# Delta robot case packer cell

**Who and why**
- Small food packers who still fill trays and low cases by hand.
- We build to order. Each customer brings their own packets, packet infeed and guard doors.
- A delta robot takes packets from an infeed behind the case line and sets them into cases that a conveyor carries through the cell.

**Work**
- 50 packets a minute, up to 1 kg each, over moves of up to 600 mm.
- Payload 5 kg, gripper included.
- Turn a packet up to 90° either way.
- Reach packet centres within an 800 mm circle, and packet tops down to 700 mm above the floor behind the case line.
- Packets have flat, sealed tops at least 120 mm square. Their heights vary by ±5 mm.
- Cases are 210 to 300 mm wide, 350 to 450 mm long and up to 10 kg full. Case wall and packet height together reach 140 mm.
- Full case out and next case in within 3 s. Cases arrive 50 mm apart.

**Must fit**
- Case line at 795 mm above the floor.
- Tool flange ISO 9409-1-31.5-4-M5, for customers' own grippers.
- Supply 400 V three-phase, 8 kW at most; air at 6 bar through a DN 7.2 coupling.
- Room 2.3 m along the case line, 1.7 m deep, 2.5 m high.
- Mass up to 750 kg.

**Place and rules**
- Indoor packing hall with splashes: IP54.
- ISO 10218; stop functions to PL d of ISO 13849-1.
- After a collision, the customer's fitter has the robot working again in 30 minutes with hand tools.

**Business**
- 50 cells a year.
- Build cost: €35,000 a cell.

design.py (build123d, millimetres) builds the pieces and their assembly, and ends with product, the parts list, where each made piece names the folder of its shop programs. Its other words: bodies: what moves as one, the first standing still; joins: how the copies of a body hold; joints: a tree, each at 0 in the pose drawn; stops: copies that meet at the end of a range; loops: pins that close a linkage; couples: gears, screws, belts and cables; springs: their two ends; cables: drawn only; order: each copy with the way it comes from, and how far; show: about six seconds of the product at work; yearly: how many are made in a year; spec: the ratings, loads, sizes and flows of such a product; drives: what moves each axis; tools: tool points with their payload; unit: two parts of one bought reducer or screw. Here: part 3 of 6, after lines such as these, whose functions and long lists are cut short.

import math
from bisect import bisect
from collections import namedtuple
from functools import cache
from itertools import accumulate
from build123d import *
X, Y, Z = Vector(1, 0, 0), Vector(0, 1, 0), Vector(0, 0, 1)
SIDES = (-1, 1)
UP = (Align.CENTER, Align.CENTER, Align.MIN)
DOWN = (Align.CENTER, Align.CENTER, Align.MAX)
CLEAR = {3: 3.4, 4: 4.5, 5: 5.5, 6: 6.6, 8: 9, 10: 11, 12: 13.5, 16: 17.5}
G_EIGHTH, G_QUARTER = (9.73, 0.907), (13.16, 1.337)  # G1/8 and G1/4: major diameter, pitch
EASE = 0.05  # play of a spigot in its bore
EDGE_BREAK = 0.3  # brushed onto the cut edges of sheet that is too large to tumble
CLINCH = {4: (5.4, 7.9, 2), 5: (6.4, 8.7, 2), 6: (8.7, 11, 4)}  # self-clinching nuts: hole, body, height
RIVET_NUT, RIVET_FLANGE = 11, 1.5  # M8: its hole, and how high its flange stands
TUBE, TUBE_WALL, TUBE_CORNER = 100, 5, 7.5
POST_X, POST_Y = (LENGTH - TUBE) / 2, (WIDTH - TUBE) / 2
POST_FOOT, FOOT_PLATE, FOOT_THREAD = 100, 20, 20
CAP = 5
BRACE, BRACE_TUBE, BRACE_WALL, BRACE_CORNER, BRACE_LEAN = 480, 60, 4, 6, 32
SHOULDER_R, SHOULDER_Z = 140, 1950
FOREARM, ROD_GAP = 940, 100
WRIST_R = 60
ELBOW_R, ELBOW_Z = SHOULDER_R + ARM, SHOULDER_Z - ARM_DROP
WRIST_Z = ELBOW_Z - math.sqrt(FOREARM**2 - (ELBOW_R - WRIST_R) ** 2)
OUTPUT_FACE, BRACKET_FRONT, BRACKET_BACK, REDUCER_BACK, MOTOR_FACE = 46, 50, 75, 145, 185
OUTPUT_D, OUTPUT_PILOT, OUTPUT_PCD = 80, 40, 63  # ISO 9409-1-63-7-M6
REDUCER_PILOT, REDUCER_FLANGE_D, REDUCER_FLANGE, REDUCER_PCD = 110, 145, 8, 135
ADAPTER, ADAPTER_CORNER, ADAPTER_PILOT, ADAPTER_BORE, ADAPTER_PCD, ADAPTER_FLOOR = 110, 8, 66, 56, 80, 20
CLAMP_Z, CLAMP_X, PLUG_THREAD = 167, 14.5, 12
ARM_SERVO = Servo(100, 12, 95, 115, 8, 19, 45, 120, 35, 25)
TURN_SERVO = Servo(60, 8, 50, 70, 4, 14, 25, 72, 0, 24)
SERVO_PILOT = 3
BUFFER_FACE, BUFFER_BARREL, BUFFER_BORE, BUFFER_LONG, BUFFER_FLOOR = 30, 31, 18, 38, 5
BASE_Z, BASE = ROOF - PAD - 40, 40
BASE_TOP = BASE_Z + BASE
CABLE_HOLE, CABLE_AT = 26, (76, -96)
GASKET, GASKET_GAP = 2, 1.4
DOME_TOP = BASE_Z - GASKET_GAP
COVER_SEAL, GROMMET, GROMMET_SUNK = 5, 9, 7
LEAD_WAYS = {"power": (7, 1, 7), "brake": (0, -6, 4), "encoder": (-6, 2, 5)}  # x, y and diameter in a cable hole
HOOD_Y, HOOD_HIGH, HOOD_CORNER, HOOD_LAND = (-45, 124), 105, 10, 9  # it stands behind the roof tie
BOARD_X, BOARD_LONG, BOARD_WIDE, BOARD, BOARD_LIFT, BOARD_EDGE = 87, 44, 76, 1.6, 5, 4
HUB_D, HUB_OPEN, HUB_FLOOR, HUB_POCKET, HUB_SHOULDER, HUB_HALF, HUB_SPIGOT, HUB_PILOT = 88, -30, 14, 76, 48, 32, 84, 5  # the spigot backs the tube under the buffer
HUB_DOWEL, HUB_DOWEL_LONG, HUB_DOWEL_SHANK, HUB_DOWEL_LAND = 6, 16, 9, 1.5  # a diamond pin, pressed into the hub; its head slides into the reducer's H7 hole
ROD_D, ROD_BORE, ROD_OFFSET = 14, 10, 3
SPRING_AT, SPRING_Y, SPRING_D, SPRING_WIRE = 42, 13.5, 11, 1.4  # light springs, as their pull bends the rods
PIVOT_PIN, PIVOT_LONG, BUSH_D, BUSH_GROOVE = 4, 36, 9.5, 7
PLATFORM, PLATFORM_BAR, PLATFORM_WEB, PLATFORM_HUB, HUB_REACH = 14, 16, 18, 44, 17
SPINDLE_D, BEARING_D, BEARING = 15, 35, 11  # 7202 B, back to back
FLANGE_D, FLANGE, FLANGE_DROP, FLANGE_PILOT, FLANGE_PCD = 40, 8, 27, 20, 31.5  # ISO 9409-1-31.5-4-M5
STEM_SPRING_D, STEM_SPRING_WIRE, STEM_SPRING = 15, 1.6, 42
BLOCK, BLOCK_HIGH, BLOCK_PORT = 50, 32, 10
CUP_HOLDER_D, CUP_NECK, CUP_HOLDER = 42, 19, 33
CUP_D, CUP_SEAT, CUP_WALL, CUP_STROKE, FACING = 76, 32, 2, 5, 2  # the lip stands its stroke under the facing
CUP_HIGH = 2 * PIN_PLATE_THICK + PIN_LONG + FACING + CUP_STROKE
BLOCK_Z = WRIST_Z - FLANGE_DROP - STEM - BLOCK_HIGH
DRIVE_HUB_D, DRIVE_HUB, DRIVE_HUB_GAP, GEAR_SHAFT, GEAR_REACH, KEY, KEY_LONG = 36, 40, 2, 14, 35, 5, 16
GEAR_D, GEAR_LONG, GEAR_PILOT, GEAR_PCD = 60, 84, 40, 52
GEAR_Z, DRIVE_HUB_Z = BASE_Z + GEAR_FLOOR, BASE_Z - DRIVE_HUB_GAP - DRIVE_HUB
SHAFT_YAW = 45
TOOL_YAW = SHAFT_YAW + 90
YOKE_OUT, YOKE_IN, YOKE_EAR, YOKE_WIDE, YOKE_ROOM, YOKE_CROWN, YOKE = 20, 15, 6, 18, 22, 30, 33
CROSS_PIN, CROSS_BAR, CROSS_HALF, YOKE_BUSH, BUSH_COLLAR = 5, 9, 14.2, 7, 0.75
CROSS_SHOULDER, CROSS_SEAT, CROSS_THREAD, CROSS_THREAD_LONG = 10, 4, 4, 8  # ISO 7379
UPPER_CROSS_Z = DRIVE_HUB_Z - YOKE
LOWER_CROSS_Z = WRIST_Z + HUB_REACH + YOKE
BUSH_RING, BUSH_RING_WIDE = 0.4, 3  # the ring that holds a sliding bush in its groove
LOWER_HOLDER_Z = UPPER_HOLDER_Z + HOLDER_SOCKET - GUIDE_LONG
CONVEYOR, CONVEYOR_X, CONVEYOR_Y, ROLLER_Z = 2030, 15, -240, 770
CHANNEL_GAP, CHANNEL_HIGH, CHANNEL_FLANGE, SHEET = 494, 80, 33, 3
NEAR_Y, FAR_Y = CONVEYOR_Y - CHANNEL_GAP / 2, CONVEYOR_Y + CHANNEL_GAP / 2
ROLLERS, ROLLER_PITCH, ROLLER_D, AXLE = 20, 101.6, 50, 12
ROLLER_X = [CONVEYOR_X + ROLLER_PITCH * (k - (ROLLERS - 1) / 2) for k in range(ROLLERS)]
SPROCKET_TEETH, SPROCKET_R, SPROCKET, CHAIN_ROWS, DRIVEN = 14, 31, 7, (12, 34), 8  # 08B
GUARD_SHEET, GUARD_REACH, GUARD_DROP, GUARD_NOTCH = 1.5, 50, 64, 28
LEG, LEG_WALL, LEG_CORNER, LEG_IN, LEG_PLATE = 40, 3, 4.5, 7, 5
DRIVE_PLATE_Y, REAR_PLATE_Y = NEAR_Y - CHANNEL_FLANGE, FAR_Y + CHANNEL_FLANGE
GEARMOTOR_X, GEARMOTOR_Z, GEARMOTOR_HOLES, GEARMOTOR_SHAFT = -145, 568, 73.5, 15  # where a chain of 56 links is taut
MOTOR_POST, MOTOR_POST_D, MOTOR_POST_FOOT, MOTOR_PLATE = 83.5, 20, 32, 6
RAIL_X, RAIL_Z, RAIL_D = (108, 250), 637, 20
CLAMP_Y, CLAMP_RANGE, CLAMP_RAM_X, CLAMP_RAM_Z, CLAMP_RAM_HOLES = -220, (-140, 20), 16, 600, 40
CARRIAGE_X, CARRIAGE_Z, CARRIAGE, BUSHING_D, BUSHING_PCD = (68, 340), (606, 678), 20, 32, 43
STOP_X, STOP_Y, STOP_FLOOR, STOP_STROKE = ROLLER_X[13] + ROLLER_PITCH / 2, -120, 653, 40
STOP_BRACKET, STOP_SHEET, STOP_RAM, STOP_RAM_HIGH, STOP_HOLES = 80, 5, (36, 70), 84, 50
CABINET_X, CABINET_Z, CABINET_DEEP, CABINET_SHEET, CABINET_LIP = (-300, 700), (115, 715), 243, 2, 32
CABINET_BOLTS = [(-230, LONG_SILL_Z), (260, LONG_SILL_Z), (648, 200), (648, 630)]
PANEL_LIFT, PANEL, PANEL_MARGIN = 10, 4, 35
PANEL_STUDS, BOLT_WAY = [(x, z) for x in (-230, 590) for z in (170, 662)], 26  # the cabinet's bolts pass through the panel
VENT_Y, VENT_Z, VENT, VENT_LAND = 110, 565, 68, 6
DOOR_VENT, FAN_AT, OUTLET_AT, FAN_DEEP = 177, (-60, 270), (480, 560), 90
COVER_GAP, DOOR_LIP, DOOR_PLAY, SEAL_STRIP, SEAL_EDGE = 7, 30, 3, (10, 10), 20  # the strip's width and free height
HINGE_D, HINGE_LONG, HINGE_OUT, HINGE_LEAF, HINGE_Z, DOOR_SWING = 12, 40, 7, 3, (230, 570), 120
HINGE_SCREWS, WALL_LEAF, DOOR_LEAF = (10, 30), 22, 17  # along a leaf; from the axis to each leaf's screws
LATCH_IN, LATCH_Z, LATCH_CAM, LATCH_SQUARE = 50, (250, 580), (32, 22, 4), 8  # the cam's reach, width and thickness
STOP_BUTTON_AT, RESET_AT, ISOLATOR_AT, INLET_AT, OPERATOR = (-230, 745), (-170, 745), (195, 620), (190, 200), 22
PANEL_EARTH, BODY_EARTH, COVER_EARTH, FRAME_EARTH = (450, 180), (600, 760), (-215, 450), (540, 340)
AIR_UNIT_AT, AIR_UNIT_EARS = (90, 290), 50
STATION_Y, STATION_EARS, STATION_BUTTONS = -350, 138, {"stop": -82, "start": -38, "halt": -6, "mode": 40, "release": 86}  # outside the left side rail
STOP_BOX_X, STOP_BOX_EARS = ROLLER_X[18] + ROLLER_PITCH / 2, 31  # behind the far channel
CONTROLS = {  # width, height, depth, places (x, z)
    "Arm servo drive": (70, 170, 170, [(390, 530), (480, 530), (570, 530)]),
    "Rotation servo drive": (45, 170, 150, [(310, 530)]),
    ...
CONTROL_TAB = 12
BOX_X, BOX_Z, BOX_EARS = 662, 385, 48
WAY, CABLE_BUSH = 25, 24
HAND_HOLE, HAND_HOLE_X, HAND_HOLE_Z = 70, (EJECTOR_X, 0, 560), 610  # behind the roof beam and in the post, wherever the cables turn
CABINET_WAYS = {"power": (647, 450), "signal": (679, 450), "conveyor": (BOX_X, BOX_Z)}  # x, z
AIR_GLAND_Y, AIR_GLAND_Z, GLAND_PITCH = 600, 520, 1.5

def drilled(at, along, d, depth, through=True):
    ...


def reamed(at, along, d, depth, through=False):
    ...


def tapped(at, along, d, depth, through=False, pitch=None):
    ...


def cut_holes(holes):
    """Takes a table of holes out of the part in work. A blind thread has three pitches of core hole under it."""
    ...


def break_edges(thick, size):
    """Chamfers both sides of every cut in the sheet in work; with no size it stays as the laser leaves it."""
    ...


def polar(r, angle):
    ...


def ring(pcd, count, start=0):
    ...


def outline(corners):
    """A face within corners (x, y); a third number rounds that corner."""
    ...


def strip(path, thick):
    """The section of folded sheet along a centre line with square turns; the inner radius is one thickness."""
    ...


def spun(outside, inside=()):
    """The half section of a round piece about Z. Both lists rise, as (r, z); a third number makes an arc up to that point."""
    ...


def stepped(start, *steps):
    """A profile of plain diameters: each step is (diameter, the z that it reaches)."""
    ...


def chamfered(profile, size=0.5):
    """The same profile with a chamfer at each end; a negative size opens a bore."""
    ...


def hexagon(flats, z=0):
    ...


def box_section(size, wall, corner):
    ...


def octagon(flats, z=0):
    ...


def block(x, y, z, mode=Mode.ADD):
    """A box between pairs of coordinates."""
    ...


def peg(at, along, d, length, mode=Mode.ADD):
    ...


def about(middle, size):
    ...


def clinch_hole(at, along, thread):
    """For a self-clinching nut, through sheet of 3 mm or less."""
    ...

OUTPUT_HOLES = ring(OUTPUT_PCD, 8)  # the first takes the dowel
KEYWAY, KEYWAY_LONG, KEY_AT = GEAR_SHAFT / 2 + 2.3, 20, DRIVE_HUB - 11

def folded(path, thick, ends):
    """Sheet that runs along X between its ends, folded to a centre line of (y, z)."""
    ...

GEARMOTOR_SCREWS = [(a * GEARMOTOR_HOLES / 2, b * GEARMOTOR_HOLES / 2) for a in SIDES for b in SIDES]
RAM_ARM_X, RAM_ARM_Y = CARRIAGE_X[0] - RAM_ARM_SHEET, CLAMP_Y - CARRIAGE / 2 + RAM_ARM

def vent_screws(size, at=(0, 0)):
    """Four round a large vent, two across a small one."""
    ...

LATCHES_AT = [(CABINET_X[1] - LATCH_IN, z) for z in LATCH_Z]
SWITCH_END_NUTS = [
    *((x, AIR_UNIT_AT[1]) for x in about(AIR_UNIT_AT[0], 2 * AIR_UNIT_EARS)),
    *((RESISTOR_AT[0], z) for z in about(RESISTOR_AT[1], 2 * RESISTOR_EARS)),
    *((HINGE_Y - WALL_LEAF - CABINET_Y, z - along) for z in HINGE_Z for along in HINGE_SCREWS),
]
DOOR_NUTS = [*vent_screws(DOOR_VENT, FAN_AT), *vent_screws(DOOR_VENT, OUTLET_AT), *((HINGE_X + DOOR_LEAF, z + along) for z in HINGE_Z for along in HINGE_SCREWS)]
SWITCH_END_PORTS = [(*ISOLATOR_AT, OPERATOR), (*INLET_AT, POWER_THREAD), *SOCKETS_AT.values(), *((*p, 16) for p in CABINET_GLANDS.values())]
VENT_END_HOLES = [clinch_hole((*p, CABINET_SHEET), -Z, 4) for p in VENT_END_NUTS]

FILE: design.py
SWITCH_END_HOLES = [
    *(drilled((x, y, CABINET_SHEET), -Z, d + 0.5, CABINET_SHEET) for x, y, d in SWITCH_END_PORTS),
    *(clinch_hole((*p, CABINET_SHEET), -Z, 4) for p in SWITCH_END_NUTS),
]


def cabinet_end(holes, inward, edge, vent=False):
    """X runs from the frame to the cover; Y is the height. Its flange carries the cover's seal; the reliefs are welded shut."""
    middle, bend, level = CABINET_SHEET / 2, 3 * CABINET_SHEET, sum(CABINET_Z) / 2
    long, back = CABINET_Z[1] - CABINET_Z[0] - 2 * CABINET_LIP, CABINET_DEEP - middle
    with BuildPart() as end:
        with BuildSketch():
            with Locations((CABINET_DEEP / 2, level)):
                RectangleRounded(CABINET_DEEP, CABINET_Z[1] - CABINET_Z[0], 2 * CABINET_SHEET)
            with Locations((CABINET_DEEP, level)):
                Rectangle(2 * bend, long + 2 * CABINET_SHEET, mode=Mode.SUBTRACT)
            if vent:
                with Locations((VENT_Y, VENT_Z)):
                    RectangleRounded(VENT, VENT, 3, mode=Mode.SUBTRACT)
        extrude(amount=CABINET_SHEET)
        flange = strip([(CABINET_DEEP - bend, middle), (back, middle), (back, middle + inward * (middle + CABINET_LIP))], CABINET_SHEET)
        extrude(Plane.XZ.offset(-level) * flange, long / 2, both=True)
        break_edges(CABINET_SHEET, edge)
        cut_holes(holes)
    return end.part


@cache
def make_cabinet_vent_end(edge=EDGE_BREAK):
    return cabinet_end(VENT_END_HOLES, -1, edge, vent=True)


@cache
def make_cabinet_switch_end(edge=EDGE_BREAK):
    return cabinet_end(SWITCH_END_HOLES, 1, edge)


def cabinet_face(across, up):
    """X and Y are the cell's x and height; the margins are measured in from the cabinet's outline."""
    with BuildSketch(mode=Mode.PRIVATE) as face, Locations((sum(CABINET_X) / 2, sum(CABINET_Z) / 2)):
        RectangleRounded(CABINET_X[1] - CABINET_X[0] - 2 * across, CABINET_Z[1] - CABINET_Z[0] - 2 * up, 4)
    return face.sketch


CONTROL_SCREWS = [(x, z + side * (high / 2 + CONTROL_TAB)) for _, high, _, places in CONTROLS.values() for x, z in places for side in SIDES]
PANEL_HOLES = [
    *(drilled((*p, PANEL), -Z, BOLT_WAY, PANEL) for p in CABINET_BOLTS),
    *(drilled((*p, PANEL), -Z, 7, PANEL) for p in PANEL_STUDS),
    *(tapped((*p, PANEL), -Z, 4, PANEL, True) for p in [*CONTROL_SCREWS, PANEL_EARTH]),
]
COVER_HOLES = [
    *(clinch_hole((*p, CABINET_SHEET), -Z, 4) for p in DOOR_NUTS),
    *(drilled((*p, CABINET_SHEET), -Z, OPERATOR + 0.5, CABINET_SHEET) for p in LATCHES_AT),
    drilled((*COVER_EARTH, 0), Z, 4, CABINET_SHEET),
]


@cache
def make_cabinet_cover(edge=EDGE_BREAK):
    """The door. Its two lips stiffen it, and reach over the cabinet's top and bottom."""
    middle = CABINET_SHEET / 2
    low, high = CABINET_Z[0] - DOOR_PLAY - middle, CABINET_Z[1] + DOOR_PLAY + middle
    with BuildPart() as cover:
        folded([(low, DOOR_LIP), (low, middle), (high, middle), (high, DOOR_LIP)], CABINET_SHEET, (CABINET_X[0] - CABINET_SHEET, CABINET_X[1] + CABINET_SHEET))
        with BuildSketch(), Locations(FAN_AT, OUTLET_AT):
            RectangleRounded(DOOR_VENT, DOOR_VENT, 3)
        extrude(amount=CABINET_SHEET, mode=Mode.SUBTRACT)
        break_edges(CABINET_SHEET, edge)
        cut_holes(COVER_HOLES)
    return cover.part


@cache
def make_mounting_panel():
    with BuildPart() as panel:
        with BuildSketch():
            add(cabinet_face(PANEL_MARGIN, PANEL_MARGIN))
            with Locations((CABINET_X[1], (CABINET_WAYS["power"][1] + BOX_Z) / 2)):  # the cables come in through this notch
                RectangleRounded(150, 110, 10, mode=Mode.SUBTRACT)
        extrude(amount=PANEL)
        cut_holes(PANEL_HOLES)
    return panel.part


# ---------------------------------------------------------------- Standard parts
CAP_HEADS = {3: (5.5, 2.5), 4: (7, 3), 5: (8.5, 4), 6: (10, 5), 8: (13, 6), 12: (18, 10), 16: (24, 14)}  # ISO 4762: head, key
BUTTON_HEADS = {4: (7.6, 2.2, 2.5), 5: (9.5, 2.75, 3), 6: (10.5, 3.3, 4)}  # ISO 7380: head, height, key


def round_part(outside, inside=(), holes=()):
    with BuildPart() as part:
        revolve(spun(outside, inside), Axis.Z)
        cut_holes(holes)
    return part.part


@cache
def make_cap_screw(d, length):
    head, key = CAP_HEADS[d]
    with BuildPart() as screw:
        revolve(spun(chamfered(stepped(-length, (d, 0), (head, d)), d / 12)), Axis.Z)
        extrude(hexagon(key, d), -0.55 * d, mode=Mode.SUBTRACT)
    return screw.part


@cache
def make_button_screw(d, length):
    head, high, key = BUTTON_HEADS[d]
    with BuildPart() as screw:
        revolve(spun([*stepped(-length, (d, 0), (head, 0.4)), (0.62 * key, high, head / 2)]), Axis.Z)
        extrude(hexagon(key, high), -0.6 * high, mode=Mode.SUBTRACT)
    return screw.part


@cache
def make_set_screw(d, length):
    with BuildPart() as screw:
        Cylinder(d / 2, length, align=DOWN)
        extrude(hexagon(d / 2), -length / 2, mode=Mode.SUBTRACT)
    return screw.part


@cache
def make_nut(d, flats, high):
    with BuildPart() as nut:
        extrude(hexagon(flats), high)
        Cylinder(d / 2, high, align=UP, mode=Mode.SUBTRACT)
    return nut.part


@cache
def make_ring(bore, outside, high, low=0):
    """A washer, spacer, sleeve, tube or bearing ring."""
    return round_part(stepped(low, (outside, low + high)), stepped(low, (bore, low + high)))


@cache
def make_dowel(d, length):
    return round_part(chamfered(stepped(0, (d, length)), d / 10))


@cache
def make_hub_dowel():
    """The lands of its head lie on Y, along the bolt circle: it clocks the hub, and leaves the centring to the pilot."""
    with BuildPart() as pin:
        revolve(spun(chamfered(stepped(0, (HUB_DOWEL, HUB_DOWEL_SHANK), (HUB_DOWEL - EASE, HUB_DOWEL_LONG)), HUB_DOWEL / 10)), Axis.Z)
        for side in SIDES:
            relief = [(HUB_DOWEL_LAND / 2, -HUB_DOWEL / 2), (HUB_DOWEL, -HUB_DOWEL / 2), (HUB_DOWEL, HUB_DOWEL / 2), (HUB_DOWEL_LAND / 2, HUB_DOWEL / 2), (0.4 * HUB_DOWEL, 0)]
            extrude(Plane.XY.offset(HUB_DOWEL_SHANK) * outline([(side * x, y) for x, y in relief]), HUB_DOWEL_LONG, dir=Z, mode=Mode.SUBTRACT)
    return pin.part


@cache
def make_o_ring(bore, cord):
    with BuildPart() as seal:
        Torus((bore + cord) / 2, cord / 2)
    return seal.part


@cache
def make_yoke_bush():
    long = YOKE_OUT - YOKE_IN
    return round_part(stepped(-BUSH_COLLAR, (11, 0), (YOKE_BUSH, long)), stepped(-BUSH_COLLAR, (CROSS_PIN + 0.04, long)))


@cache
def make_cross_pin():
    """A shoulder screw; the origin lies under its head."""
    shank = stepped(-CROSS_SHOULDER - CROSS_THREAD_LONG, (CROSS_THREAD, -CROSS_SHOULDER), (CROSS_PIN - 0.02, 0), (9, 4))
    with BuildPart() as screw:
        revolve(spun(chamfered(shank, 0.4)), Axis.Z)
        extrude(hexagon(2.5, 4), -2.2, mode=Mode.SUBTRACT)
    return screw.part


def raceway(play=0):
    """The face between a spindle bearing's rings."""
    return stepped(0, (22 + 2 * play, 3 - play), (26 + 2 * play, BEARING - 3 + play), (22 + 2 * play, BEARING))


@cache
def make_inner_ring():
    return round_part(raceway(), stepped(0, (SPINDLE_D, BEARING)))


@cache
def make_outer_ring():
    return round_part(stepped(0, (BEARING_D, BEARING)), raceway(0.02))


@cache
def make_key():
    with BuildPart() as key:
        Box(KEY, KEY, KEY_LONG)
    return key.part


@cache
def make_levelling_foot():
    with BuildPart() as foot:
        revolve(spun([(55, 0), (55, 10), (18, 24), *stepped(24, (FOOT_THREAD, 150))]), Axis.Z)
        extrude(hexagon(24, 24), 14)
        with BuildSketch(), Locations((45, 0)):  # the lug takes a floor anchor
            SlotCenterToCenter(70, 50)
        extrude(amount=8)
        peg((80, 0, 0), Z, 14, 8, Mode.SUBTRACT)
    return foot.part


@cache
def make_hexagon_bolt(d, length, flats, high):
    with BuildPart() as bolt:
        Cylinder(d / 2, length, align=DOWN)
        extrude(hexagon(flats), high)
    return bolt.part


@cache
def make_clinch_nut(d):
    hole, body, high = CLINCH[d]
    return round_part(stepped(-0.9, (hole, 0), (body, high)), stepped(-0.9, (d, high)))


RIVET_NUT_THREAD = [tapped((0, 0, -8), -Z, 8, 9, True)]


@cache
def make_rivet_nut():
    return round_part(stepped(-17, (RIVET_NUT, 0), (RIVET_NUT + 4, RIVET_FLANGE)), stepped(-17, (8, -8), (8.6, RIVET_FLANGE)))


@cache
def make_sliding_bush(d, length):
    """Slit, so that it springs into the bore and its ring into the groove."""
    low, high = about(length / 2, BUSH_RING_WIDE - 0.2)
    with BuildPart() as bush:
        revolve(spun(stepped(0, (d + 2, low), (d + 2 + 2 * BUSH_RING, high), (d + 2, length)), stepped(0, (d + 0.08, length))), Axis.Z)
        block(about(0, 3), (0, d), (0, length), Mode.SUBTRACT)
    return bush.part


@cache
def make_arm_buffer():
    """A hollow barrel, held by a screw through its floor."""
    return round_part([(BUFFER_FACE / 2, 0), (BUFFER_FACE / 2, BUFFER_LONG, BUFFER_BARREL)], stepped(0, (8.4, BUFFER_FLOOR), (BUFFER_BORE, BUFFER_LONG)))


@cache
def make_plunger_spring():
    """At its fitted length."""
    return make_ring(STEM_SPRING_D - 2 * STEM_SPRING_WIRE, STEM_SPRING_D, STEM_SPRING)


@cache
def make_forearm_spring():
    """From pin to pin along Z, with a hook round each bush."""
    hook, coil = (BUSH_GROOVE + SPRING_WIRE) / 2, 10
    with BuildPart() as spring:
        add(make_ring(SPRING_D - 2 * SPRING_WIRE, SPRING_D, ROD_GAP - 2 * coil, coil))
        for z, way in ((0, 1), (ROD_GAP, -1)):
            with BuildLine(Plane.XZ) as path:
                Line((hook, z + way * (coil + 1)), (hook, z))
                ThreePointArc((hook, z), (0, z - way * hook), (-hook, z))
            with BuildSketch(Plane.XY.offset(z + way * (coil + 1))), Locations((hook, 0)):
                Circle(SPRING_WIRE / 2)
            sweep(path=path.line)
    return spring.part


# ---------------------------------------------------------------- Reducers and motors
OUTPUT_BEARINGS, OUTPUT_BEARING_D, OUTPUT_BEARING, SEAL_D, SEAL = (62, 84), 100, 10, 95, 8
GEAR_ROOM, SUN, SUN_START = 128, 14, 104
REDUCER_HOLES = [
    *(drilled((*p, BRACKET_BACK), Z, CLEAR[5], REDUCER_FLANGE) for p in ring(REDUCER_PCD, 8)),
    *(tapped((*p, REDUCER_BACK), -Z, 6, 12, True) for p in ring(ADAPTER_PCD, 4, 45)),
]
OUTPUT_THREADS = [tapped((*p, OUTPUT_FACE), Z, 6, 13, True) for p in OUTPUT_HOLES[1:]]
CLAMP_THREAD = [tapped((CLAMP_X, -0.75, CLAMP_Z), -Y, 5, 20, True)]
CLAMP_SEAT = 5


@cache
def make_reducer_housing():
    front, (first, second) = BRACKET_FRONT + 2, OUTPUT_BEARINGS
    outside = stepped(front, (REDUCER_PILOT - EASE, BRACKET_BACK), (REDUCER_FLANGE_D, BRACKET_BACK + REDUCER_FLANGE), (120, 105), (104, REDUCER_BACK), (ADAPTER_PILOT - EASE, REDUCER_BACK + SERVO_PILOT))
    inside = stepped(front, (SEAL_D, first), (OUTPUT_BEARING_D, first + OUTPUT_BEARING), (94, second), (OUTPUT_BEARING_D, second + OUTPUT_BEARING), (84, GEAR_ROOM), (46.1, REDUCER_BACK + SERVO_PILOT))
    return round_part(chamfered(outside), inside, REDUCER_HOLES)

@cache
def make_reducer_output():
    first, second = OUTPUT_BEARINGS
    outside = stepped(OUTPUT_FACE, (OUTPUT_D, first + OUTPUT_BEARING + EASE), (88, second - EASE), (OUTPUT_D, GEAR_ROOM - 4))
    holes = [drilled((0, 0, OUTPUT_FACE), Z, OUTPUT_PILOT, 6), drilled((0, 0, SUN_START), Z, SUN + 0.1, GEAR_ROOM), reamed((*OUTPUT_HOLES[0], OUTPUT_FACE), Z, HUB_DOWEL, 8)]
    return round_part(outside, holes=holes + OUTPUT_THREADS)


@cache
def make_reducer_input():
    """The sun's shaft, with the slit hub that grips the motor's."""
    end = MOTOR_FACE - 7
    with BuildPart() as hub:
        revolve(spun(stepped(SUN_START + EASE, (SUN, GEAR_ROOM - 3), (52, GEAR_ROOM - EASE), (46, end))), Axis.Z)
        peg((0, 0, end), -Z, ARM_SERVO.shaft, ARM_SERVO.reach - 6, Mode.SUBTRACT)
        block((0, 24), (-0.75, 0.75), (CLAMP_Z - 13, end), Mode.SUBTRACT)
        cut_holes([drilled((CLAMP_X, CLAMP_SEAT, CLAMP_Z), Y, 9, 20), drilled((CLAMP_X, 0, CLAMP_Z), Y, CLEAR[5], CLAMP_SEAT), *CLAMP_THREAD])
    return hub.part


POWER_PLUG, SIGNAL_PLUG, PLUG_THREAD_LONG = (16, 22, 14, 24), (12, 16, 12, 18), 7  # thread, body, the outlet's height and reach


def servo_bearing(servo):
    """Bore, outside and width: 6204 in the arm motors, 6202 in the fourth."""
    return (20, 47, 14) if servo.brake else (15, 35, 11)


def servo_sockets(servo):
    """Where each lead is plugged in: on the upper side of an arm motor, on the end of the fourth."""
    if not servo.brake:
        return {kind: Plane((x, 0, servo.stator + servo.encoder), Y * -1, Z) for kind, x in (("power", 14), ("encoder", -14))}
    along = {"power": servo.stator - 18, "brake": servo.stator + servo.brake / 2, "encoder": servo.stator + servo.brake + servo.encoder / 2}
    return {kind: Plane((0, servo.flange / 2, z), X, Y) for kind, z in along.items()}


def socket_threads(servo, *kinds):
    return [tapped(at.origin, at.z_dir, (POWER_PLUG if kind == "power" else SIGNAL_PLUG)[0], PLUG_THREAD_LONG, pitch=1) for kind, at in servo_sockets(servo).items() if kind in kinds]


def servo_parts(servo):
    """The sockets that each part of a motor carries."""
    return {"stator": ("power",), "brake": ("brake",), "encoder": ("encoder",)} if servo.brake else {"stator": (), "encoder": ("power", "encoder")}


def make_servo_bearing(servo):
    journal, outer, wide = servo_bearing(servo)
    return make_ring(journal + EASE, outer, wide)


@cache
def make_servo_stator(servo):
    journal, outer, wide = servo_bearing(servo)
    with BuildPart() as stator:
        with BuildSketch():
            RectangleRounded(servo.flange, servo.flange, servo.flange / 20)
        extrude(amount=servo.plate)
        extrude(octagon(servo.flange, servo.plate), servo.stator - servo.plate)
        Cylinder((servo.pilot - EASE) / 2, SERVO_PILOT, align=DOWN)
        room = stepped(-SERVO_PILOT, (journal + 0.5, 2), (outer, 2 + wide), (0.62 * servo.flange, servo.stator - wide - 2), (outer, servo.stator - 2), (journal + 0.5, servo.stator))
        revolve(spun(room), Axis.Z, mode=Mode.SUBTRACT)
        cut_holes([drilled((*p, 0), Z, CLEAR[servo.screw], servo.plate) for p in ring(servo.pcd, 4, 45)])
        for socket in socket_threads(servo, *servo_parts(servo)["stator"]):
            peg(*socket[:4])
    return stator.part


@cache
def make_servo_rotor(servo):
    journal, _, wide = servo_bearing(servo)
    near, far = 2 + wide + EASE, servo.stator - wide - 2 - EASE
    steps = [(servo.shaft, -SERVO_PILOT), (journal, near), (journal + 5, near + 6), (0.62 * servo.flange - 1, far - 6), (journal + 5, far), (journal, servo.stator - 1), (10, servo.stator + servo.brake + servo.encoder - 8)]
    return round_part(stepped(-servo.reach, *steps))


@cache
def make_servo_end(servo, kind):
    """The brake or the encoder, behind the stator."""
    start, long = (servo.stator, servo.brake) if kind == "brake" else (servo.stator + servo.brake, servo.encoder)
    with BuildPart() as end:
        extrude(octagon(servo.flange, start), long)
        chamfer(end.faces().sort_by(Axis.Z)[0].edges(), 1)
        peg((0, 0, start), Z, 10.2, long if kind == "brake" else long - 6, Mode.SUBTRACT)
        for socket in socket_threads(servo, *servo_parts(servo)[kind]):
            peg(*socket[:4])
    return end.part


@cache
def make_angle_plug(sizes):
    """A keyed plug with a screw ring; its lead leaves toward -X."""
    thread, body, high, reach = sizes
    with BuildPart() as plug:
        revolve(spun(chamfered(stepped(0, (body, high + body / 2)), 1)), Axis.Z)
        peg((0, 0, high), -X, 0.6 * body, reach)
        peg((0, 0, 0), Z, thread, PLUG_THREAD_LONG + 0.5, Mode.SUBTRACT)
    return plug.part


GEARBOX_THREADS = [*(tapped((*p, 0), Z, 5, 10, True) for p in ring(GEAR_PCD, 4)), *(tapped((*p, GEAR_LONG), -Z, TURN_SERVO.screw, 10, True) for p in ring(TURN_SERVO.pcd, 4, 45))]
COLLET_X, COLLET_Z, COLLET_SEAT = 11, GEAR_LONG - 12, 3
COLLET_THREAD = [tapped((COLLET_X, -0.5, COLLET_Z), -Y, 4, 12, True)]
KEY_Z = DRIVE_HUB_Z + KEY_AT - GEAR_Z
SHAFT_END_THREAD = [tapped(Z * -GEAR_REACH, Z, 5, 12.5)]  # DIN 332 DR


@cache
def make_gearbox_case():
    with BuildPart() as case:
        revolve(spun(stepped(-SERVO_PILOT, (GEAR_PILOT - EASE, 0), (GEAR_D - 0.5, 56))), Axis.Z)
        with BuildSketch(Plane.XY.offset(56)):
            RectangleRounded(GEAR_D, GEAR_D, 3)
        extrude(amount=GEAR_LONG - 56)
        revolve(spun(stepped(-SERVO_PILOT, (17.1, 20), (44, 54), (30.1, 63), (36, GEAR_LONG - 4), (TURN_SERVO.pilot, GEAR_LONG))), Axis.Z, mode=Mode.SUBTRACT)
        cut_holes([*GEARBOX_THREADS, drilled((COLLET_X, 0, COLLET_Z), Y, 8, GEAR_D)])
    return case.part


@cache
def make_gearbox_output():
    with BuildPart() as shaft:
        revolve(spun(chamfered(stepped(-GEAR_REACH, (GEAR_SHAFT - 0.02, -SERVO_PILOT - 2), (17, 20 + EASE), (43, 49)))), Axis.Z)
        peg((0, 0, 38), Z, 8.1, 11, Mode.SUBTRACT)
        block((GEAR_SHAFT / 2 - 3, GEAR_SHAFT), about(0, KEY), about(KEY_Z, KEY_LONG), Mode.SUBTRACT)
        cut_holes(SHAFT_END_THREAD)
    return shaft.part


@cache
def make_gearbox_input():
    """The sun's shaft, with the collet that grips the motor's."""
    end = GEAR_LONG - 5
    with BuildPart() as hub:
        revolve(spun(stepped(38 + EASE, (8, 50), (36, 54 - EASE), (30, end))), Axis.Z)
        peg((0, 0, end), -Z, TURN_SERVO.shaft, TURN_SERVO.reach - 4, Mode.SUBTRACT)
        block((0, 16), (-0.5, 0.5), (end - 14, end), Mode.SUBTRACT)
        cut_holes([drilled((COLLET_X, COLLET_SEAT, COLLET_Z), Y, 7.5, 15), drilled((COLLET_X, 0, COLLET_Z), Y, CLEAR[4], COLLET_SEAT), *COLLET_THREAD])
    return hub.part


# ---------------------------------------------------------------- Gripper and air
CUP_THREAD = [tapped((0, 0, 0), Z, G_EIGHTH[0], 7, pitch=G_EIGHTH[1])]
FITTING_THREAD = [tapped((0, 0, 0), -Z, 5, 4)]
FITTING_OUT, FITTING_UP = 10, 26


@cache
def make_cup_holder():
    """A disc on a G1/8 nipple, with a seat for the cup."""
    r, face = CUP_HOLDER_D / 2, -CUP_HOLDER - CUP_WALL
    with BuildPart() as holder:
        outside = [*stepped(face, (CUP_SEAT, -CUP_HOLDER), (CUP_HOLDER_D, -CUP_NECK - 3)), (r - 2, -CUP_NECK - 1), *stepped(-CUP_NECK, (12, 0), (G_EIGHTH[0], 7))]
        revolve(spun(outside, [(CUP_SEAT / 2 - 3, face), (2.5, face + 9), (2.5, 7)]), Axis.Z)
        extrude(hexagon(14), -8)
        Cylinder(2.5, 20, mode=Mode.SUBTRACT)
    return holder.part


@cache
def make_suction_cup():
    """A shallow cone, which the vacuum draws flat."""
    root = -CUP_HOLDER - CUP_WALL
    outside = [(CUP_D / 2, -CUP_HIGH), (CUP_D / 2, 1 - CUP_HIGH), (CUP_HOLDER_D / 2, -CUP_HOLDER)]
    return round_part(outside, [(CUP_D / 2 - CUP_WALL, -CUP_HIGH), (CUP_HOLDER_D / 2 - 1, root), *stepped(root, (CUP_SEAT, -CUP_HOLDER))])


@cache
def make_elbow_fitting():
    """M5 to a 6 mm hose, which leaves toward +X."""
    with BuildPart() as fitting:
        revolve(spun(stepped(-4, (5, 0), (9, FITTING_OUT))), Axis.Z)
        peg((-6, 0, FITTING_OUT), X, 11, FITTING_UP + 6)
        peg((0, 0, -4), Z, 2.5, FITTING_OUT + 4, Mode.SUBTRACT)
        peg((-2, 0, FITTING_OUT), X, 6, FITTING_UP + 2, Mode.SUBTRACT)
    return fitting.part


HOSE, VALVE_HOSE = 6, 8
AIR_THREAD, AIR_BORE = [tapped((0, 0, 0), -Z, G_QUARTER[0], 8, pitch=G_QUARTER[1])], 7.2
AIR_INLET, TEE_LONG, TEE_BRANCH_Z, TEE_BRANCH = 28, 34, 16, 22


@cache
def make_air_inlet():
    """The plug of a DN 7.2 quick coupling, for the works' air hose."""
    with BuildPart() as plug:
        revolve(spun(stepped(-AIR_THREAD[0].depth, (G_QUARTER[0], 0), (12, AIR_INLET - 13), (9.5, AIR_INLET - 9), (12, AIR_INLET - 5), (10, AIR_INLET))), Axis.Z)
        extrude(hexagon(17), 7)
        Cylinder(AIR_BORE / 2, 2 * AIR_INLET, mode=Mode.SUBTRACT)
    return plug.part


@cache
def make_air_tee():
    """The ejector's hose leaves along Z, the valves' toward +X."""
    with BuildPart() as tee:
        revolve(spun(stepped(-AIR_THREAD[0].depth, (G_QUARTER[0], 0), (15, TEE_LONG))), Axis.Z)
        extrude(hexagon(17), 6)
        peg(Z * TEE_BRANCH_Z, X, 14, TEE_BRANCH)
        Cylinder(HOSE / 2, 2 * TEE_LONG, mode=Mode.SUBTRACT)
        peg(Z * TEE_BRANCH_Z, X, VALVE_HOSE, TEE_BRANCH, Mode.SUBTRACT)
    return tee.part


@cache
def make_hose_clip(d):
    """It springs over a tube of that diameter, with an eye for the hose on +X."""
    with BuildPart() as clip:
        with BuildSketch():
            for grow, mode in ((1.2, Mode.ADD), (0, Mode.SUBTRACT)):
                Circle(d / 2 + grow, mode=mode)
                with Locations(((d + HOSE) / 2 + 1.5, 0)):
                    Circle(HOSE / 2 + 0.1 + grow, mode=mode)
            Rectangle(d, 0.85 * d, align=(Align.MAX, Align.CENTER), mode=Mode.SUBTRACT)
        extrude(amount=2.5, both=True)
    return clip.part


# ---------------------------------------------------------------- Conveyor parts
AXLE_THREADS = [tapped(Z * z, way, 8, 18, True) for z, way in ((0, Z), (CHANNEL_GAP, -Z))]
CHAIN_WIDE, CHAIN_OUT, CHAIN_IN = 17, 34.5, 23  # ISO 606 08B-1 over its rivets
CHAIN_CLIP = 4  # a connecting link is so much wider; its clip faces the rollers


def sprocket(z):
    with BuildSketch(Plane.XY.offset(z), mode=Mode.PRIVATE) as wheel:
        Circle(SPROCKET_R)
        with PolarLocations(SPROCKET_R - 2, SPROCKET_TEETH):
            Circle(4.7, mode=Mode.SUBTRACT)
    extrude(wheel.sketch, SPROCKET / 2, both=True)


@cache
def make_roller_axle():
    return round_part(stepped(0, (16, 3.8), (AXLE, CHANNEL_GAP - 4.8), (16, CHANNEL_GAP)), holes=AXLE_THREADS)


@cache
def make_roller_tube():
    end = CHANNEL_GAP - 5
    with BuildPart() as roller:
        revolve(spun(chamfered(stepped(4, (40, CHAIN_ROWS[1] + CHAIN_WIDE / 2 + CHAIN_CLIP + 1.5), (ROLLER_D, end)), 1.5)), Axis.Z)
        for row in CHAIN_ROWS:
            sprocket(row)
        revolve(spun(stepped(4, (AXLE + 0.1, 60), (ROLLER_D - 3, end - 14), (AXLE + 0.1, end))), Axis.Z, mode=Mode.SUBTRACT)
    return roller.part


@cache
def make_chain(*wheels):
    """A closed 08B chain round wheels at these centres."""

    def within(r):
        if len(wheels) > 2:
            return offset(outline(wheels), r, mode=Mode.PRIVATE)
        return Pos(ROLLER_PITCH / 2, 0) * SlotCenterToCenter(ROLLER_PITCH, 2 * r, mode=Mode.PRIVATE)

    faces = [within(r) for r in (CHAIN_OUT, CHAIN_IN, SPROCKET_R + 0.02)]
    with BuildPart() as chain:
        extrude(faces[0], CHAIN_WIDE / 2, both=True)
        extrude(faces[1], CHAIN_WIDE / 2, both=True, mode=Mode.SUBTRACT)
        extrude(faces[2], SPROCKET / 2 + 0.3, both=True, mode=Mode.SUBTRACT)
    return chain.part


GEARMOTOR_Y = DRIVE_PLATE_Y + SHEET + MOTOR_POST + GUARD_SHEET + MOTOR_PLATE
MOTOR_SPROCKET_Z = NEAR_Y + CHAIN_ROWS[1] - GEARMOTOR_Y
SPROCKET_HUB, SPROCKET_SCREW_Z, SPROCKET_KEY_Z = 40, MOTOR_SPROCKET_Z + 11, MOTOR_SPROCKET_Z + 8
GEARMOTOR_THREADS = [tapped((*p, 0), Z, 6, 14, True) for p in GEARMOTOR_SCREWS]
SPROCKET_THREAD = [tapped((SPROCKET_HUB / 2, 0, SPROCKET_SCREW_Z), -X, 6, 10.5, True)]
GEARMOTOR_LEAD = (0, 72, 110)


@cache
def make_gearmotor_case():
    with BuildPart() as case:
        with BuildSketch():
            RectangleRounded(90, 90, 5)
        extrude(amount=75)
        revolve(spun(chamfered(stepped(-4, (34, 0), (88, 200)), 1)), Axis.Z)
        block((-24, 24), (30, GEARMOTOR_LEAD[1]), about(GEARMOTOR_LEAD[2], 56))
        revolve(spun(stepped(-4, (GEARMOTOR_SHAFT + 0.1, 20), (40, 30))), Axis.Z, mode=Mode.SUBTRACT)
        cut_holes(GEARMOTOR_THREADS)
    return case.part


@cache
def make_gearmotor_shaft():
    with BuildPart() as shaft:
        revolve(spun(stepped(-38, (GEARMOTOR_SHAFT, 20 + EASE), (39, 30 - EASE))), Axis.Z)
        block((GEARMOTOR_SHAFT / 2 - 3, GEARMOTOR_SHAFT), about(0, KEY), about(SPROCKET_KEY_Z, KEY_LONG), Mode.SUBTRACT)
    return shaft.part


@cache
def make_motor_sprocket():
    with BuildPart() as wheel:
        sprocket(MOTOR_SPROCKET_Z)
        peg((0, 0, MOTOR_SPROCKET_Z), Z, SPROCKET_HUB, 19)
        peg((0, 0, MOTOR_SPROCKET_Z - SPROCKET), Z, GEARMOTOR_SHAFT + 0.02, 30, Mode.SUBTRACT)
        block((0, GEARMOTOR_SHAFT / 2 + 2.3), about(0, KEY + EASE), (MOTOR_SPROCKET_Z - SPROCKET, 0), Mode.SUBTRACT)
        cut_holes(SPROCKET_THREAD)
    return wheel.part


BUSHING_FLANGE = 8


@cache
def make_linear_bushing():
    """LMF20L; the flange's bearing face is at z = 0."""
    holes = [drilled((*p, 0), Z, CLEAR[5], BUSHING_FLANGE) for p in ring(BUSHING_PCD, 4, 45)]
    return round_part(stepped(BUSHING_FLANGE - 80, (BUSHING_D - 0.02, 0), (54, BUSHING_FLANGE)), stepped(BUSHING_FLANGE - 80, (RAIL_D + 0.04, BUSHING_FLANGE)), holes)


RAM_REACH, RAM_BARREL, RAM_PISTON, RAM_FLOOR = RAM_ARM_Y - DRIVE_PLATE_Y - SHEET, 250, 12, 46
RAM_THREADS = [tapped((x, 0, 0), Z, 6, 12, True) for x in about(0, CLAMP_RAM_HOLES)]
RAM_ROD_THREAD = [tapped(Z * RAM_REACH, -Z, 6, 14, True)]
RAM_BORE, RAM_ROD, RAM_COUPLING = 16, 6, 16  # ISO 6432
RAM_PORTS = [(0, 22, z) for z in (30, RAM_BARREL - 12)]


@cache
def make_clamp_cylinder():
    with BuildPart() as barrel:
        block(about(0, CLAMP_RAM_HOLES + 14), about(0, 32), (0, 16))
        revolve(spun(stepped(16, (RAM_BORE + 4, RAM_FLOOR), (RAM_BORE + 2, RAM_BARREL - 30), (RAM_BORE + 4, RAM_BARREL))), Axis.Z)
        for port in RAM_PORTS:
            peg(port, -Y, 11, 14)
        revolve(spun(stepped(RAM_FLOOR, (RAM_BORE, RAM_FLOOR + RAM_PISTON + CLAMP_RANGE[1] - CLAMP_RANGE[0]), (RAM_ROD + 0.1, RAM_BARREL))), Axis.Z, mode=Mode.SUBTRACT)
        cut_holes(RAM_THREADS)
    return barrel.part


@cache
def make_clamp_piston():
    start = RAM_FLOOR - CLAMP_RANGE[0]
    return round_part(stepped(start, (RAM_BORE - 0.1, start + RAM_PISTON), (RAM_ROD, RAM_REACH - RAM_COUPLING), (12, RAM_REACH)), holes=RAM_ROD_THREAD)


STOP_BODY, STOP_HEAD, STOP_PISTON, STOP_BORE_Z = 74, 8, 10, 14
STOP_RAM_THREADS = [tapped((0, y, 0), Z, 6, 12, True) for y in about(0, STOP_HOLES)]
STOP_HEAD_THREADS = [tapped((0, y, STOP_RAM_HIGH), -Z, 6, STOP_HEAD, True) for y in about(0, STOP_HOLES)]
STOP_PORTS = [(-STOP_RAM[0] / 2 - 10, 0, z) for z in (14, 58)]


@cache
def make_stop_cylinder():
    with BuildPart() as body:
        block(about(0, STOP_RAM[0]), about(0, STOP_RAM[1]), (0, STOP_BODY))
        for port in STOP_PORTS:
            peg(port, X, 11, 10)
        for y in (-12, 12):
            peg((0, y, STOP_BORE_Z), Z, 16, STOP_PISTON + STOP_STROKE, Mode.SUBTRACT)
            peg((0, y, STOP_BORE_Z), Z, 8.1, STOP_BODY, Mode.SUBTRACT)
        cut_holes(STOP_RAM_THREADS)
    return body.part


@cache
def make_stop_piston():
    with BuildPart() as piston:
        block(about(0, STOP_RAM[0] - 6), about(0, STOP_RAM[1]), (STOP_RAM_HIGH - STOP_HEAD, STOP_RAM_HIGH))
        for y in (-12, 12):
            peg((0, y, STOP_BORE_Z), Z, 15.9, STOP_PISTON)
            peg((0, y, STOP_BORE_Z), Z, 8, STOP_RAM_HIGH - STOP_BORE_Z - 1)
        cut_holes(STOP_HEAD_THREADS)
    return piston.part


# ---------------------------------------------------------------- Electrical parts
PANEL_THREAD, LOCK_NUT = 18, 5  # the length of thread behind a panel; a lock nut's height
TRUNK_PLUG, TRUNK_THREAD, GLAND_THREAD = 70, 14, 8
POWER_TRUNK, SIGNAL_TRUNK = 16, 12
EAR = 3
VALVES, AIR_UNIT, EJECTOR, TERMINAL_BOX, BATTERY = (50, 46, 40), (150, 76, 70), (50, 66, 30), (64, 72, 45), (20, 34, 19)  # width, height between the ears, depth
RESISTOR, STATION, STOP_BOX = (90, 170, 70), (70, 260, 45), (56, 50, 45)
STATION_CABLE, CLIP_LIFT = 8, 6


@cache
def make_unit(wide, high, deep, ears, screw=4):
    """A cased unit on its back, with an ear for a screw above and below, and its terminals in front."""
    with BuildPart() as unit:
        with BuildSketch():
            RectangleRounded(wide, high, 2)
        extrude(amount=deep - 5)
        block(about(0, 0.7 * wide), about(0, 0.8 * high), (0, deep))
        with BuildSketch():
            RectangleRounded(min(wide - 4, 30), 2 * ears + 12, 3)
        extrude(amount=EAR)
        cut_holes([drilled((0, side * ears, 0), Z, CLEAR[screw], EAR) for side in SIDES])
    return unit.part


AIR_PORTS = [tapped((side * AIR_UNIT[0] / 2, 0, AIR_UNIT[2] / 2), -side * X, G_QUARTER[0], 11, True, G_QUARTER[1]) for side in SIDES]  # in below, out above


@cache
def make_air_service_unit():
    with BuildPart() as unit:
        add(make_unit(*AIR_UNIT, AIR_UNIT_EARS))
        cut_holes([*AIR_PORTS, drilled(AIR_PORTS[0].at, X, AIR_BORE, AIR_UNIT[0])])
    return unit.part


BOX_GLANDS = {"motor": (0, -4.5, 9), "valves": (-20, -24, 8), "eye": (0, -24, 4), "earth": (20, -24, 3.5), "stop": (20, 18, 5)}  # x, y, the cable
BOX_GLAND, BOX_SIDE_GLAND = 12, (-TERMINAL_BOX[0] / 2, -24, 20)


@cache
def make_terminal_box():
    """Over a hole in the post; the motor's screened cable runs straight through it."""
    with BuildPart() as box:
        add(make_unit(*TERMINAL_BOX, BOX_EARS))
        for x, y, d in BOX_GLANDS.values():
            peg((x, y, TERMINAL_BOX[2] - 5), Z, d + 8, BOX_GLAND + 5)
        peg(BOX_SIDE_GLAND, -X, 12, BOX_GLAND)
        x, y, d = BOX_GLANDS["motor"]
        cut_holes([drilled((0, 0, 0), Z, CABLE_BUSH + 6, 3), drilled((x, y, 0), Z, d + 0.2, TERMINAL_BOX[2] + BOX_GLAND)])
    return box.part


STATION_THREADS = [tapped((0, y, STATION[2]), -Z, OPERATOR if name in ("stop", "mode") else 16, PANEL_THREAD + 2, True, GLAND_PITCH) for name, y in STATION_BUTTONS.items()]
STOP_BOX_THREADS = [tapped((0, 0, STOP_BOX[2]), -Z, OPERATOR, PANEL_THREAD + 2, True, GLAND_PITCH)]


def button_box(size, ears, threads):
    """Its buttons screw into the contact blocks inside it."""
    with BuildPart() as box:
        add(make_unit(*size, ears))
        for thread in threads:
            peg(*thread[:4], Mode.SUBTRACT)
    return box.part


@cache
def make_control_station():
    return button_box(STATION, STATION_EARS, STATION_THREADS)


@cache
def make_stop_box():
    return button_box(STOP_BOX, STOP_BOX_EARS, STOP_BOX_THREADS)


@cache
def make_cable_clip():
    """On a self-adhesive foot; the cable runs along X."""
    with BuildPart() as clip:
        block(about(0, 20), about(0, 20), (0, 1.5))
        peg((-4, 0, CLIP_LIFT), X, STATION_CABLE + 3, 8)
        peg((-4, 0, CLIP_LIFT), X, STATION_CABLE + 0.2, 8, Mode.SUBTRACT)
    return clip.part


@cache
def make_hand_hole_plug():
    return round_part(stepped(-8, (HAND_HOLE + 0.6, 0), (HAND_HOLE + 8, 2)))


WALL_LEAF_HOLES = [drilled((HINGE_OUT - HINGE_LEAF, -WALL_LEAF, -along), X, CLEAR[4], HINGE_LEAF) for along in HINGE_SCREWS]
DOOR_LEAF_HOLES = [drilled((DOOR_LEAF, CABINET_SHEET / 2 + HINGE_LEAF, along), -Y, CLEAR[4], HINGE_LEAF) for along in HINGE_SCREWS]


def hinge_pin(play=0):
    return spun(stepped(0, (6 + 2 * play, 26 - play), (8 + 2 * play, 30 + play)))


@cache
def make_hinge_wall_leaf():
    """It carries the pin, and the lug on which the open door stops."""
    with BuildPart() as leaf:
        Cylinder(HINGE_D / 2, HINGE_LONG, align=DOWN)
        revolve(hinge_pin(), Axis.Z)
        block((HINGE_OUT - HINGE_LEAF, HINGE_OUT), (-WALL_LEAF - 8, -3), (-HINGE_LONG, 0))
        with Locations(Rot(0, 0, DOOR_SWING)):
            face = CABINET_SHEET / 2 + HINGE_LEAF
            block((0, HINGE_D), (face, face + 4), (-8, 0))
            block((HINGE_D / 2, HINGE_D), (face, face + 4), (0, 12))
        cut_holes(WALL_LEAF_HOLES)
    return leaf.part


@cache
def make_hinge_door_leaf():
    with BuildPart() as leaf:
        peg((0, 0, EASE), Z, HINGE_D, HINGE_LONG - EASE)
        block((0, DOOR_LEAF + 8), (CABINET_SHEET / 2, CABINET_SHEET / 2 + HINGE_LEAF), (EASE, HINGE_LONG))
        revolve(hinge_pin(EASE / 2), Axis.Z, mode=Mode.SUBTRACT)
        cut_holes(DOOR_LEAF_HOLES)
    return leaf.part


LATCH_DEEP = COVER_GAP + 2 * CABINET_SHEET  # from the door's face to the back of the flange that the cam grips
LATCH_THREAD = [tapped(Z * -(LATCH_DEEP + LATCH_CAM[2] - 0.2), Z, 6, 10)]


@cache
def make_latch_housing():
    return round_part(stepped(EASE - LATCH_DEEP, (OPERATOR, 0), (OPERATOR + 6, 5)), stepped(EASE - LATCH_DEEP, (12.1, -3), (16.1, 5)))


@cache
def make_latch_spindle():
    """A cabinet key turns it by its bit."""
    with BuildPart() as spindle:
        revolve(spun(stepped(-LATCH_DEEP, (12, EASE - 3), (16, 0), (5, 4))), Axis.Z)
        block(about(0, 2), about(0, 12), (0, 4))
        block(about(0, LATCH_SQUARE), about(0, LATCH_SQUARE), (LATCH_THREAD[0].at.Z, -LATCH_DEEP))
        peg(*LATCH_THREAD[0][:4], Mode.SUBTRACT)
    return spindle.part


@cache
def make_latch_cam():
    """Its bevelled edge draws the door onto the seal."""
    reach, wide, thick = LATCH_CAM
    with BuildPart() as cam:
        with BuildSketch(Plane.XY.offset(-LATCH_DEEP)):
            with Locations(((reach - wide / 2) / 2, 0)):
                SlotOverall(reach + wide / 2, wide)
        extrude(amount=-thick)
        face = cam.faces().sort_by(Axis.Z)[-1]
        chamfer(face.edges(), 6.5, 3.2, reference=face)
        with BuildSketch(Plane.XY.offset(-LATCH_DEEP)):
            Circle(wide / 2 - 3)
        extrude(amount=-thick)
        with BuildSketch(Plane.XY.offset(-LATCH_DEEP)):
            Rectangle(LATCH_SQUARE + EASE, LATCH_SQUARE + EASE)
        extrude(amount=-thick, mode=Mode.SUBTRACT)
    return cam.part


@cache
def make_cable_tie():
    """Round the long tie and a cable on each side of it."""
    with BuildPart() as tie:
        with BuildSketch():
            band = outline([(side * x, side * y) for side in SIDES for x, y in ((-LEG / 2, LEG / 2), (LEG / 2, LEG / 2), (LEG / 2 + 9, 4), (LEG / 2 + 9, -4))])
            offset(band, 1.2)
            add(band, mode=Mode.SUBTRACT)
        extrude(amount=2.4, both=True)
    return tie.part


@cache
def make_lead_grommet():
    """Split, so that it goes round leads that have their plugs on."""
    return round_part(stepped(-GROMMET, (CABLE_HOLE + 0.6, 0)), holes=[drilled((x, y, 0), -Z, d, GROMMET) for x, y, d in LEAD_WAYS.values()])


@cache
def make_cabinet_seal():
    wide, high = SEAL_STRIP
    with BuildPart() as seal:
        with BuildSketch():
            add(cabinet_face(SEAL_EDGE, SEAL_EDGE))
            add(cabinet_face(SEAL_EDGE + wide, SEAL_EDGE + wide), mode=Mode.SUBTRACT)
        extrude(amount=high)
    return seal.part


STOP_BLOCK, ISOLATOR_BLOCK = (30, 40, 46), (45, 55, 62)


@cache
def make_switch_block(wide, high, deep):
    """The contacts behind a 22 mm operator; the ring nut in its collar holds both in the panel."""
    with BuildPart() as contacts:
        with BuildSketch():
            RectangleRounded(wide, high, 2)
        extrude(amount=-deep)
        Cylinder(OPERATOR / 2, PANEL_THREAD, align=DOWN, mode=Mode.SUBTRACT)
    return contacts.part


@cache
def make_control(name):
    wide, high, deep, _ = CONTROLS[name]
    return make_unit(wide, high, deep, high / 2 + CONTROL_TAB)


@cache
def make_panel_part(thread, *steps):
    """A button, sensor or socket that a lock nut holds in a panel, whose outer face is at z = 0."""
    return round_part(stepped(-PANEL_THREAD, (thread, 0), *steps))


def make_push_button():
    return make_panel_part(16, (20, 3), (13, 6))


@cache
def make_guarded_button():
    """It lies 10 deep in its collar, so that only a fingertip presses it."""
    with BuildPart() as button:
        add(make_panel_part(16, (26, 3), (13, 6)))
        add(make_ring(21, 26, 13, 3))
    return button.part


SELECTOR_HIGH, SELECTOR_SWING = 12, 90


def selector_barrel(play=0):
    return stepped(-PANEL_THREAD, (14 + 2 * play, 4 - PANEL_THREAD + play), (10 + 2 * play, SELECTOR_HIGH - 4 - play), (14 + 2 * play, SELECTOR_HIGH))


@cache
def make_mode_selector():
    return round_part(stepped(-PANEL_THREAD, (OPERATOR, 0), (30, SELECTOR_HIGH)), selector_barrel(EASE))


@cache
def make_mode_key():
    """The lock's barrel with the key in it."""
    with BuildPart() as key:
        revolve(spun(selector_barrel()), Axis.Z)
        with BuildSketch(Plane.XZ), Locations((0, SELECTOR_HIGH + 14)):
            Circle(10)
            Rectangle(8, 14, align=(Align.CENTER, Align.MAX))
        extrude(amount=1.2, both=True)
    return key.part


def make_socket(thread):
    return make_panel_part(thread, (thread + 12, 4), (thread, 4 + TRUNK_THREAD))


@cache
def make_gland(thread, cable):
    with BuildPart() as gland:
        revolve(spun([*stepped(-GLAND_THREAD, (thread, 0), (thread + 3, thread + 2)), (cable / 2 + 2, thread + 7)]), Axis.Z)
        extrude(hexagon(thread + 4), 4)
        Cylinder(cable / 2 + 0.1, 100, mode=Mode.SUBTRACT)
    return gland.part


@cache
def make_post_plug():
    """It closes the post in which the cables rise, and comes out to draw them in."""
    with BuildPart() as plug:
        with BuildSketch():
            RectangleRounded(TUBE, TUBE, TUBE_CORNER)
        extrude(amount=CAP)
        extrude(box_section(TUBE - 2 * TUBE_WALL + 0.6, 2, 3), -15)
    return plug.part


@cache
def make_cable_bush():
    return round_part(stepped(-9, (CABLE_BUSH + 0.6, 0), (CABLE_BUSH + 4, 2)), stepped(-9, (CABLE_BUSH - 3, 2)))


@cache
def make_trunk_plug(thread):
    return round_part([*stepped(0, (thread + 10, 22), (thread + 4, TRUNK_PLUG - 14)), (thread / 2 - 4, TRUNK_PLUG)], holes=[drilled((0, 0, 0), Z, thread, TRUNK_THREAD + 0.5)])


ISOLATOR_PLATE, ISOLATOR_SHAFT = 10, 8


@cache
def make_isolator():
    """The front plate, with the neck that passes through the panel."""
    with BuildPart() as plate:
        Cylinder(OPERATOR / 2, PANEL_THREAD, align=DOWN)
        block(about(0, 64), about(0, 64), (0, ISOLATOR_PLATE))
        Cylinder(ISOLATOR_SHAFT / 2 + EASE, 2 * PANEL_THREAD, mode=Mode.SUBTRACT)
    return plate.part


@cache
def make_isolator_handle():
    """Its shaft ends in the switch block, whose cams it turns."""
    with BuildPart() as handle:
        revolve(spun(stepped(EASE - CABINET_SHEET - PANEL_THREAD, (14, -PANEL_THREAD - EASE), (ISOLATOR_SHAFT, ISOLATOR_PLATE + EASE), (48, 18))), Axis.Z)
        block(about(0, 12), about(0, 52), (12, 34))
    return handle.part


@cache
def make_vent(size, deep):
    """A louvred filter for a square opening, deeper where it carries the fan."""
    with BuildPart() as vent:
        with BuildSketch():
            RectangleRounded(size + 4 * VENT_LAND, size + 4 * VENT_LAND, 4)
        extrude(amount=6)
        with BuildSketch():
            RectangleRounded(size - 1, size - 1, 3)
        extrude(amount=-deep)
        with BuildSketch(), GridLocations(1, 8, 1, (size - 10) // 8):
            Rectangle(size - 10, 5.5)
        extrude(amount=deep, both=True, mode=Mode.SUBTRACT)
        cut_holes([drilled((*p, 0), Z, CLEAR[4], 6) for p in vent_screws(size)])
    return vent.part


LUG, LUG_REACH, LUG_BARREL, LUG_WASHER = 0.8, 18, 5, 0.5


@cache
def make_earth_lug():
    """A ring terminal; its barrel points toward +X."""
    with BuildPart() as lug:
        with BuildSketch():
            Circle(4.5)
            Rectangle(LUG_REACH, 4, align=(Align.MIN, Align.CENTER))
            Circle(2.15, mode=Mode.SUBTRACT)
        extrude(amount=LUG)
        peg((LUG_REACH, 0, LUG_BARREL / 2 + 0.1), -X, LUG_BARREL, 9)
    return lug.part


# ---------------------------------------------------------------- Where the copies stand
def facing(at, z, x=None):
    return Plane(origin=at, x_dir=x, z_dir=z).location


def point(place, *at):
    return (place * Pos(*at)).position


def way(place, axis=Z):
    return point(place, *axis) - place.position


def heads(frames, holes, lift=0):
    """Screws over these holes in each frame, their heads a lift before the holes' mouths."""
    return [frame * facing(h.at - h.along * lift, -h.along) for frame in frames for h in holes]


def spots(frames, points, z, toward=Z):
    return [frame * facing((*p, z), toward) for frame in frames for p in points]


def behind(places, thick):
    """Lock nuts behind a panel."""
    return [place * Pos(0, 0, -thick - LOCK_NUT) for place in places]


def far_side(holes):
    """Self-clinching nuts where these holes come out."""
    return [facing(h.at + h.along * h.depth, h.along) for h in holes]


HERE = Location()
CORNERS = [(a, b) for b in SIDES for a in SIDES]
POSTS = [Pos(a * POST_X, b * POST_Y, POST_FOOT) for a, b in CORNERS]
BRACE_DROP = polar(BRACE, BRACE_LEAN)[0]
BRACE_WAYS = [(post, inward) for post, (a, b) in zip(POSTS, CORNERS) for inward in (X * -a, Y * -b)]
ARMS = [Rot(0, 0, 120 * k) for k in range(3)]
DRIVES = [arm * Pos(SHOULDER_R, 0, SHOULDER_Z) * Rot(90, 0, 0) for arm in ARMS]
INPUTS = [drive * Rot(0, 0, 180) for drive in DRIVES]  # the clamp screw is reached from below
ADAPTERS = [drive * Pos(0, 0, REDUCER_BACK) for drive in INPUTS]
MOTORS = [drive * Pos(0, 0, MOTOR_FACE) for drive in DRIVES]
DOMES = [arm * Pos(SHOULDER_R, -BRACKET_BACK, DOME_TOP) * Rot(0, 0, -90) for arm in ARMS]
ARM_LINES = [arm * facing((SHOULDER_R, 0, SHOULDER_Z), X, Y) for arm in ARMS]
ARM_TUBES = [line * Pos(0, 0, HUB_SHOULDER) for line in ARM_LINES]
ELBOWS = [arm * facing((ELBOW_R, side * ROD_GAP / 2, ELBOW_Z), Y * side) for arm in ARMS for side in SIDES]
WRISTS = [arm * facing((WRIST_R, side * ROD_GAP / 2, WRIST_Z), Y * side) for arm in ARMS for side in SIDES]
SOCKETS = [facing(point(near, 0, 0, ROD_OFFSET), far.position - near.position, way(near)) for ends in zip(ELBOWS, WRISTS) for near, far in (ends, ends[::-1])]
PIVOTS = [socket * Pos(-ROD_OFFSET, 0, SPRING_AT) for socket in SOCKETS]
SPRING_ENDS = [(point(PIVOTS[4 * k + end], 0, side * SPRING_Y, 0), point(PIVOTS[4 * k + 2 + end], 0, -side * SPRING_Y, 0), way(PIVOTS[4 * k + end])) for k in range(3) for end in (0, 1) for side in SIDES]
BASE_PLACE, COVER_PLACE = Pos(0, 0, BASE_Z), Pos(0, 0, BASE_TOP)
LID_PLACE = COVER_PLACE * Pos(0, 0, HOOD_HIGH + GASKET_GAP)
BOARD_PLACE = Pos(BOARD_X, 0, BASE_TOP + BOARD_LIFT)
GEARBOX, TURN_MOTOR = Pos(0, 0, GEAR_Z), Pos(0, 0, GEAR_Z + GEAR_LONG)
SHAFT, TOOL = Rot(0, 0, SHAFT_YAW), Rot(0, 0, TOOL_YAW)
SPINDLE, DRIVE_HUB_PLACE = TOOL * Pos(0, 0, WRIST_Z), TOOL * Pos(0, 0, DRIVE_HUB_Z)
LOWER_HOLDER_PLACE = SHAFT * Pos(0, 0, LOWER_HOLDER_Z)
STEM_PLACE, BLOCK_PLACE, PLUNGER_PLACE = SPINDLE * Pos(0, 0, -FLANGE_DROP), Pos(0, 0, BLOCK_Z), Pos(0, 0, BLOCK_Z + BLOCK_HIGH)

YOKES = [yaw * Pos(0, 0, z) * Rot(flip, 0, 0) for yaw, z, flip in ((TOOL, UPPER_CROSS_Z, 0), (SHAFT, UPPER_CROSS_Z, 180), (SHAFT, LOWER_CROSS_Z, 0), (TOOL, LOWER_CROSS_Z, 180))]
BEARINGS = [Pos(0, 0, WRIST_Z + z) for z in (-HUB_REACH, HUB_REACH - BEARING)]
ROLLER_PLACES = [facing((x, NEAR_Y, ROLLER_Z), Y, X) for x in ROLLER_X]
CHAINS = [place * Pos(0, 0, CHAIN_ROWS[(k + 1 - DRIVEN) % 2]) for k, place in enumerate(ROLLER_PLACES[:-1])]
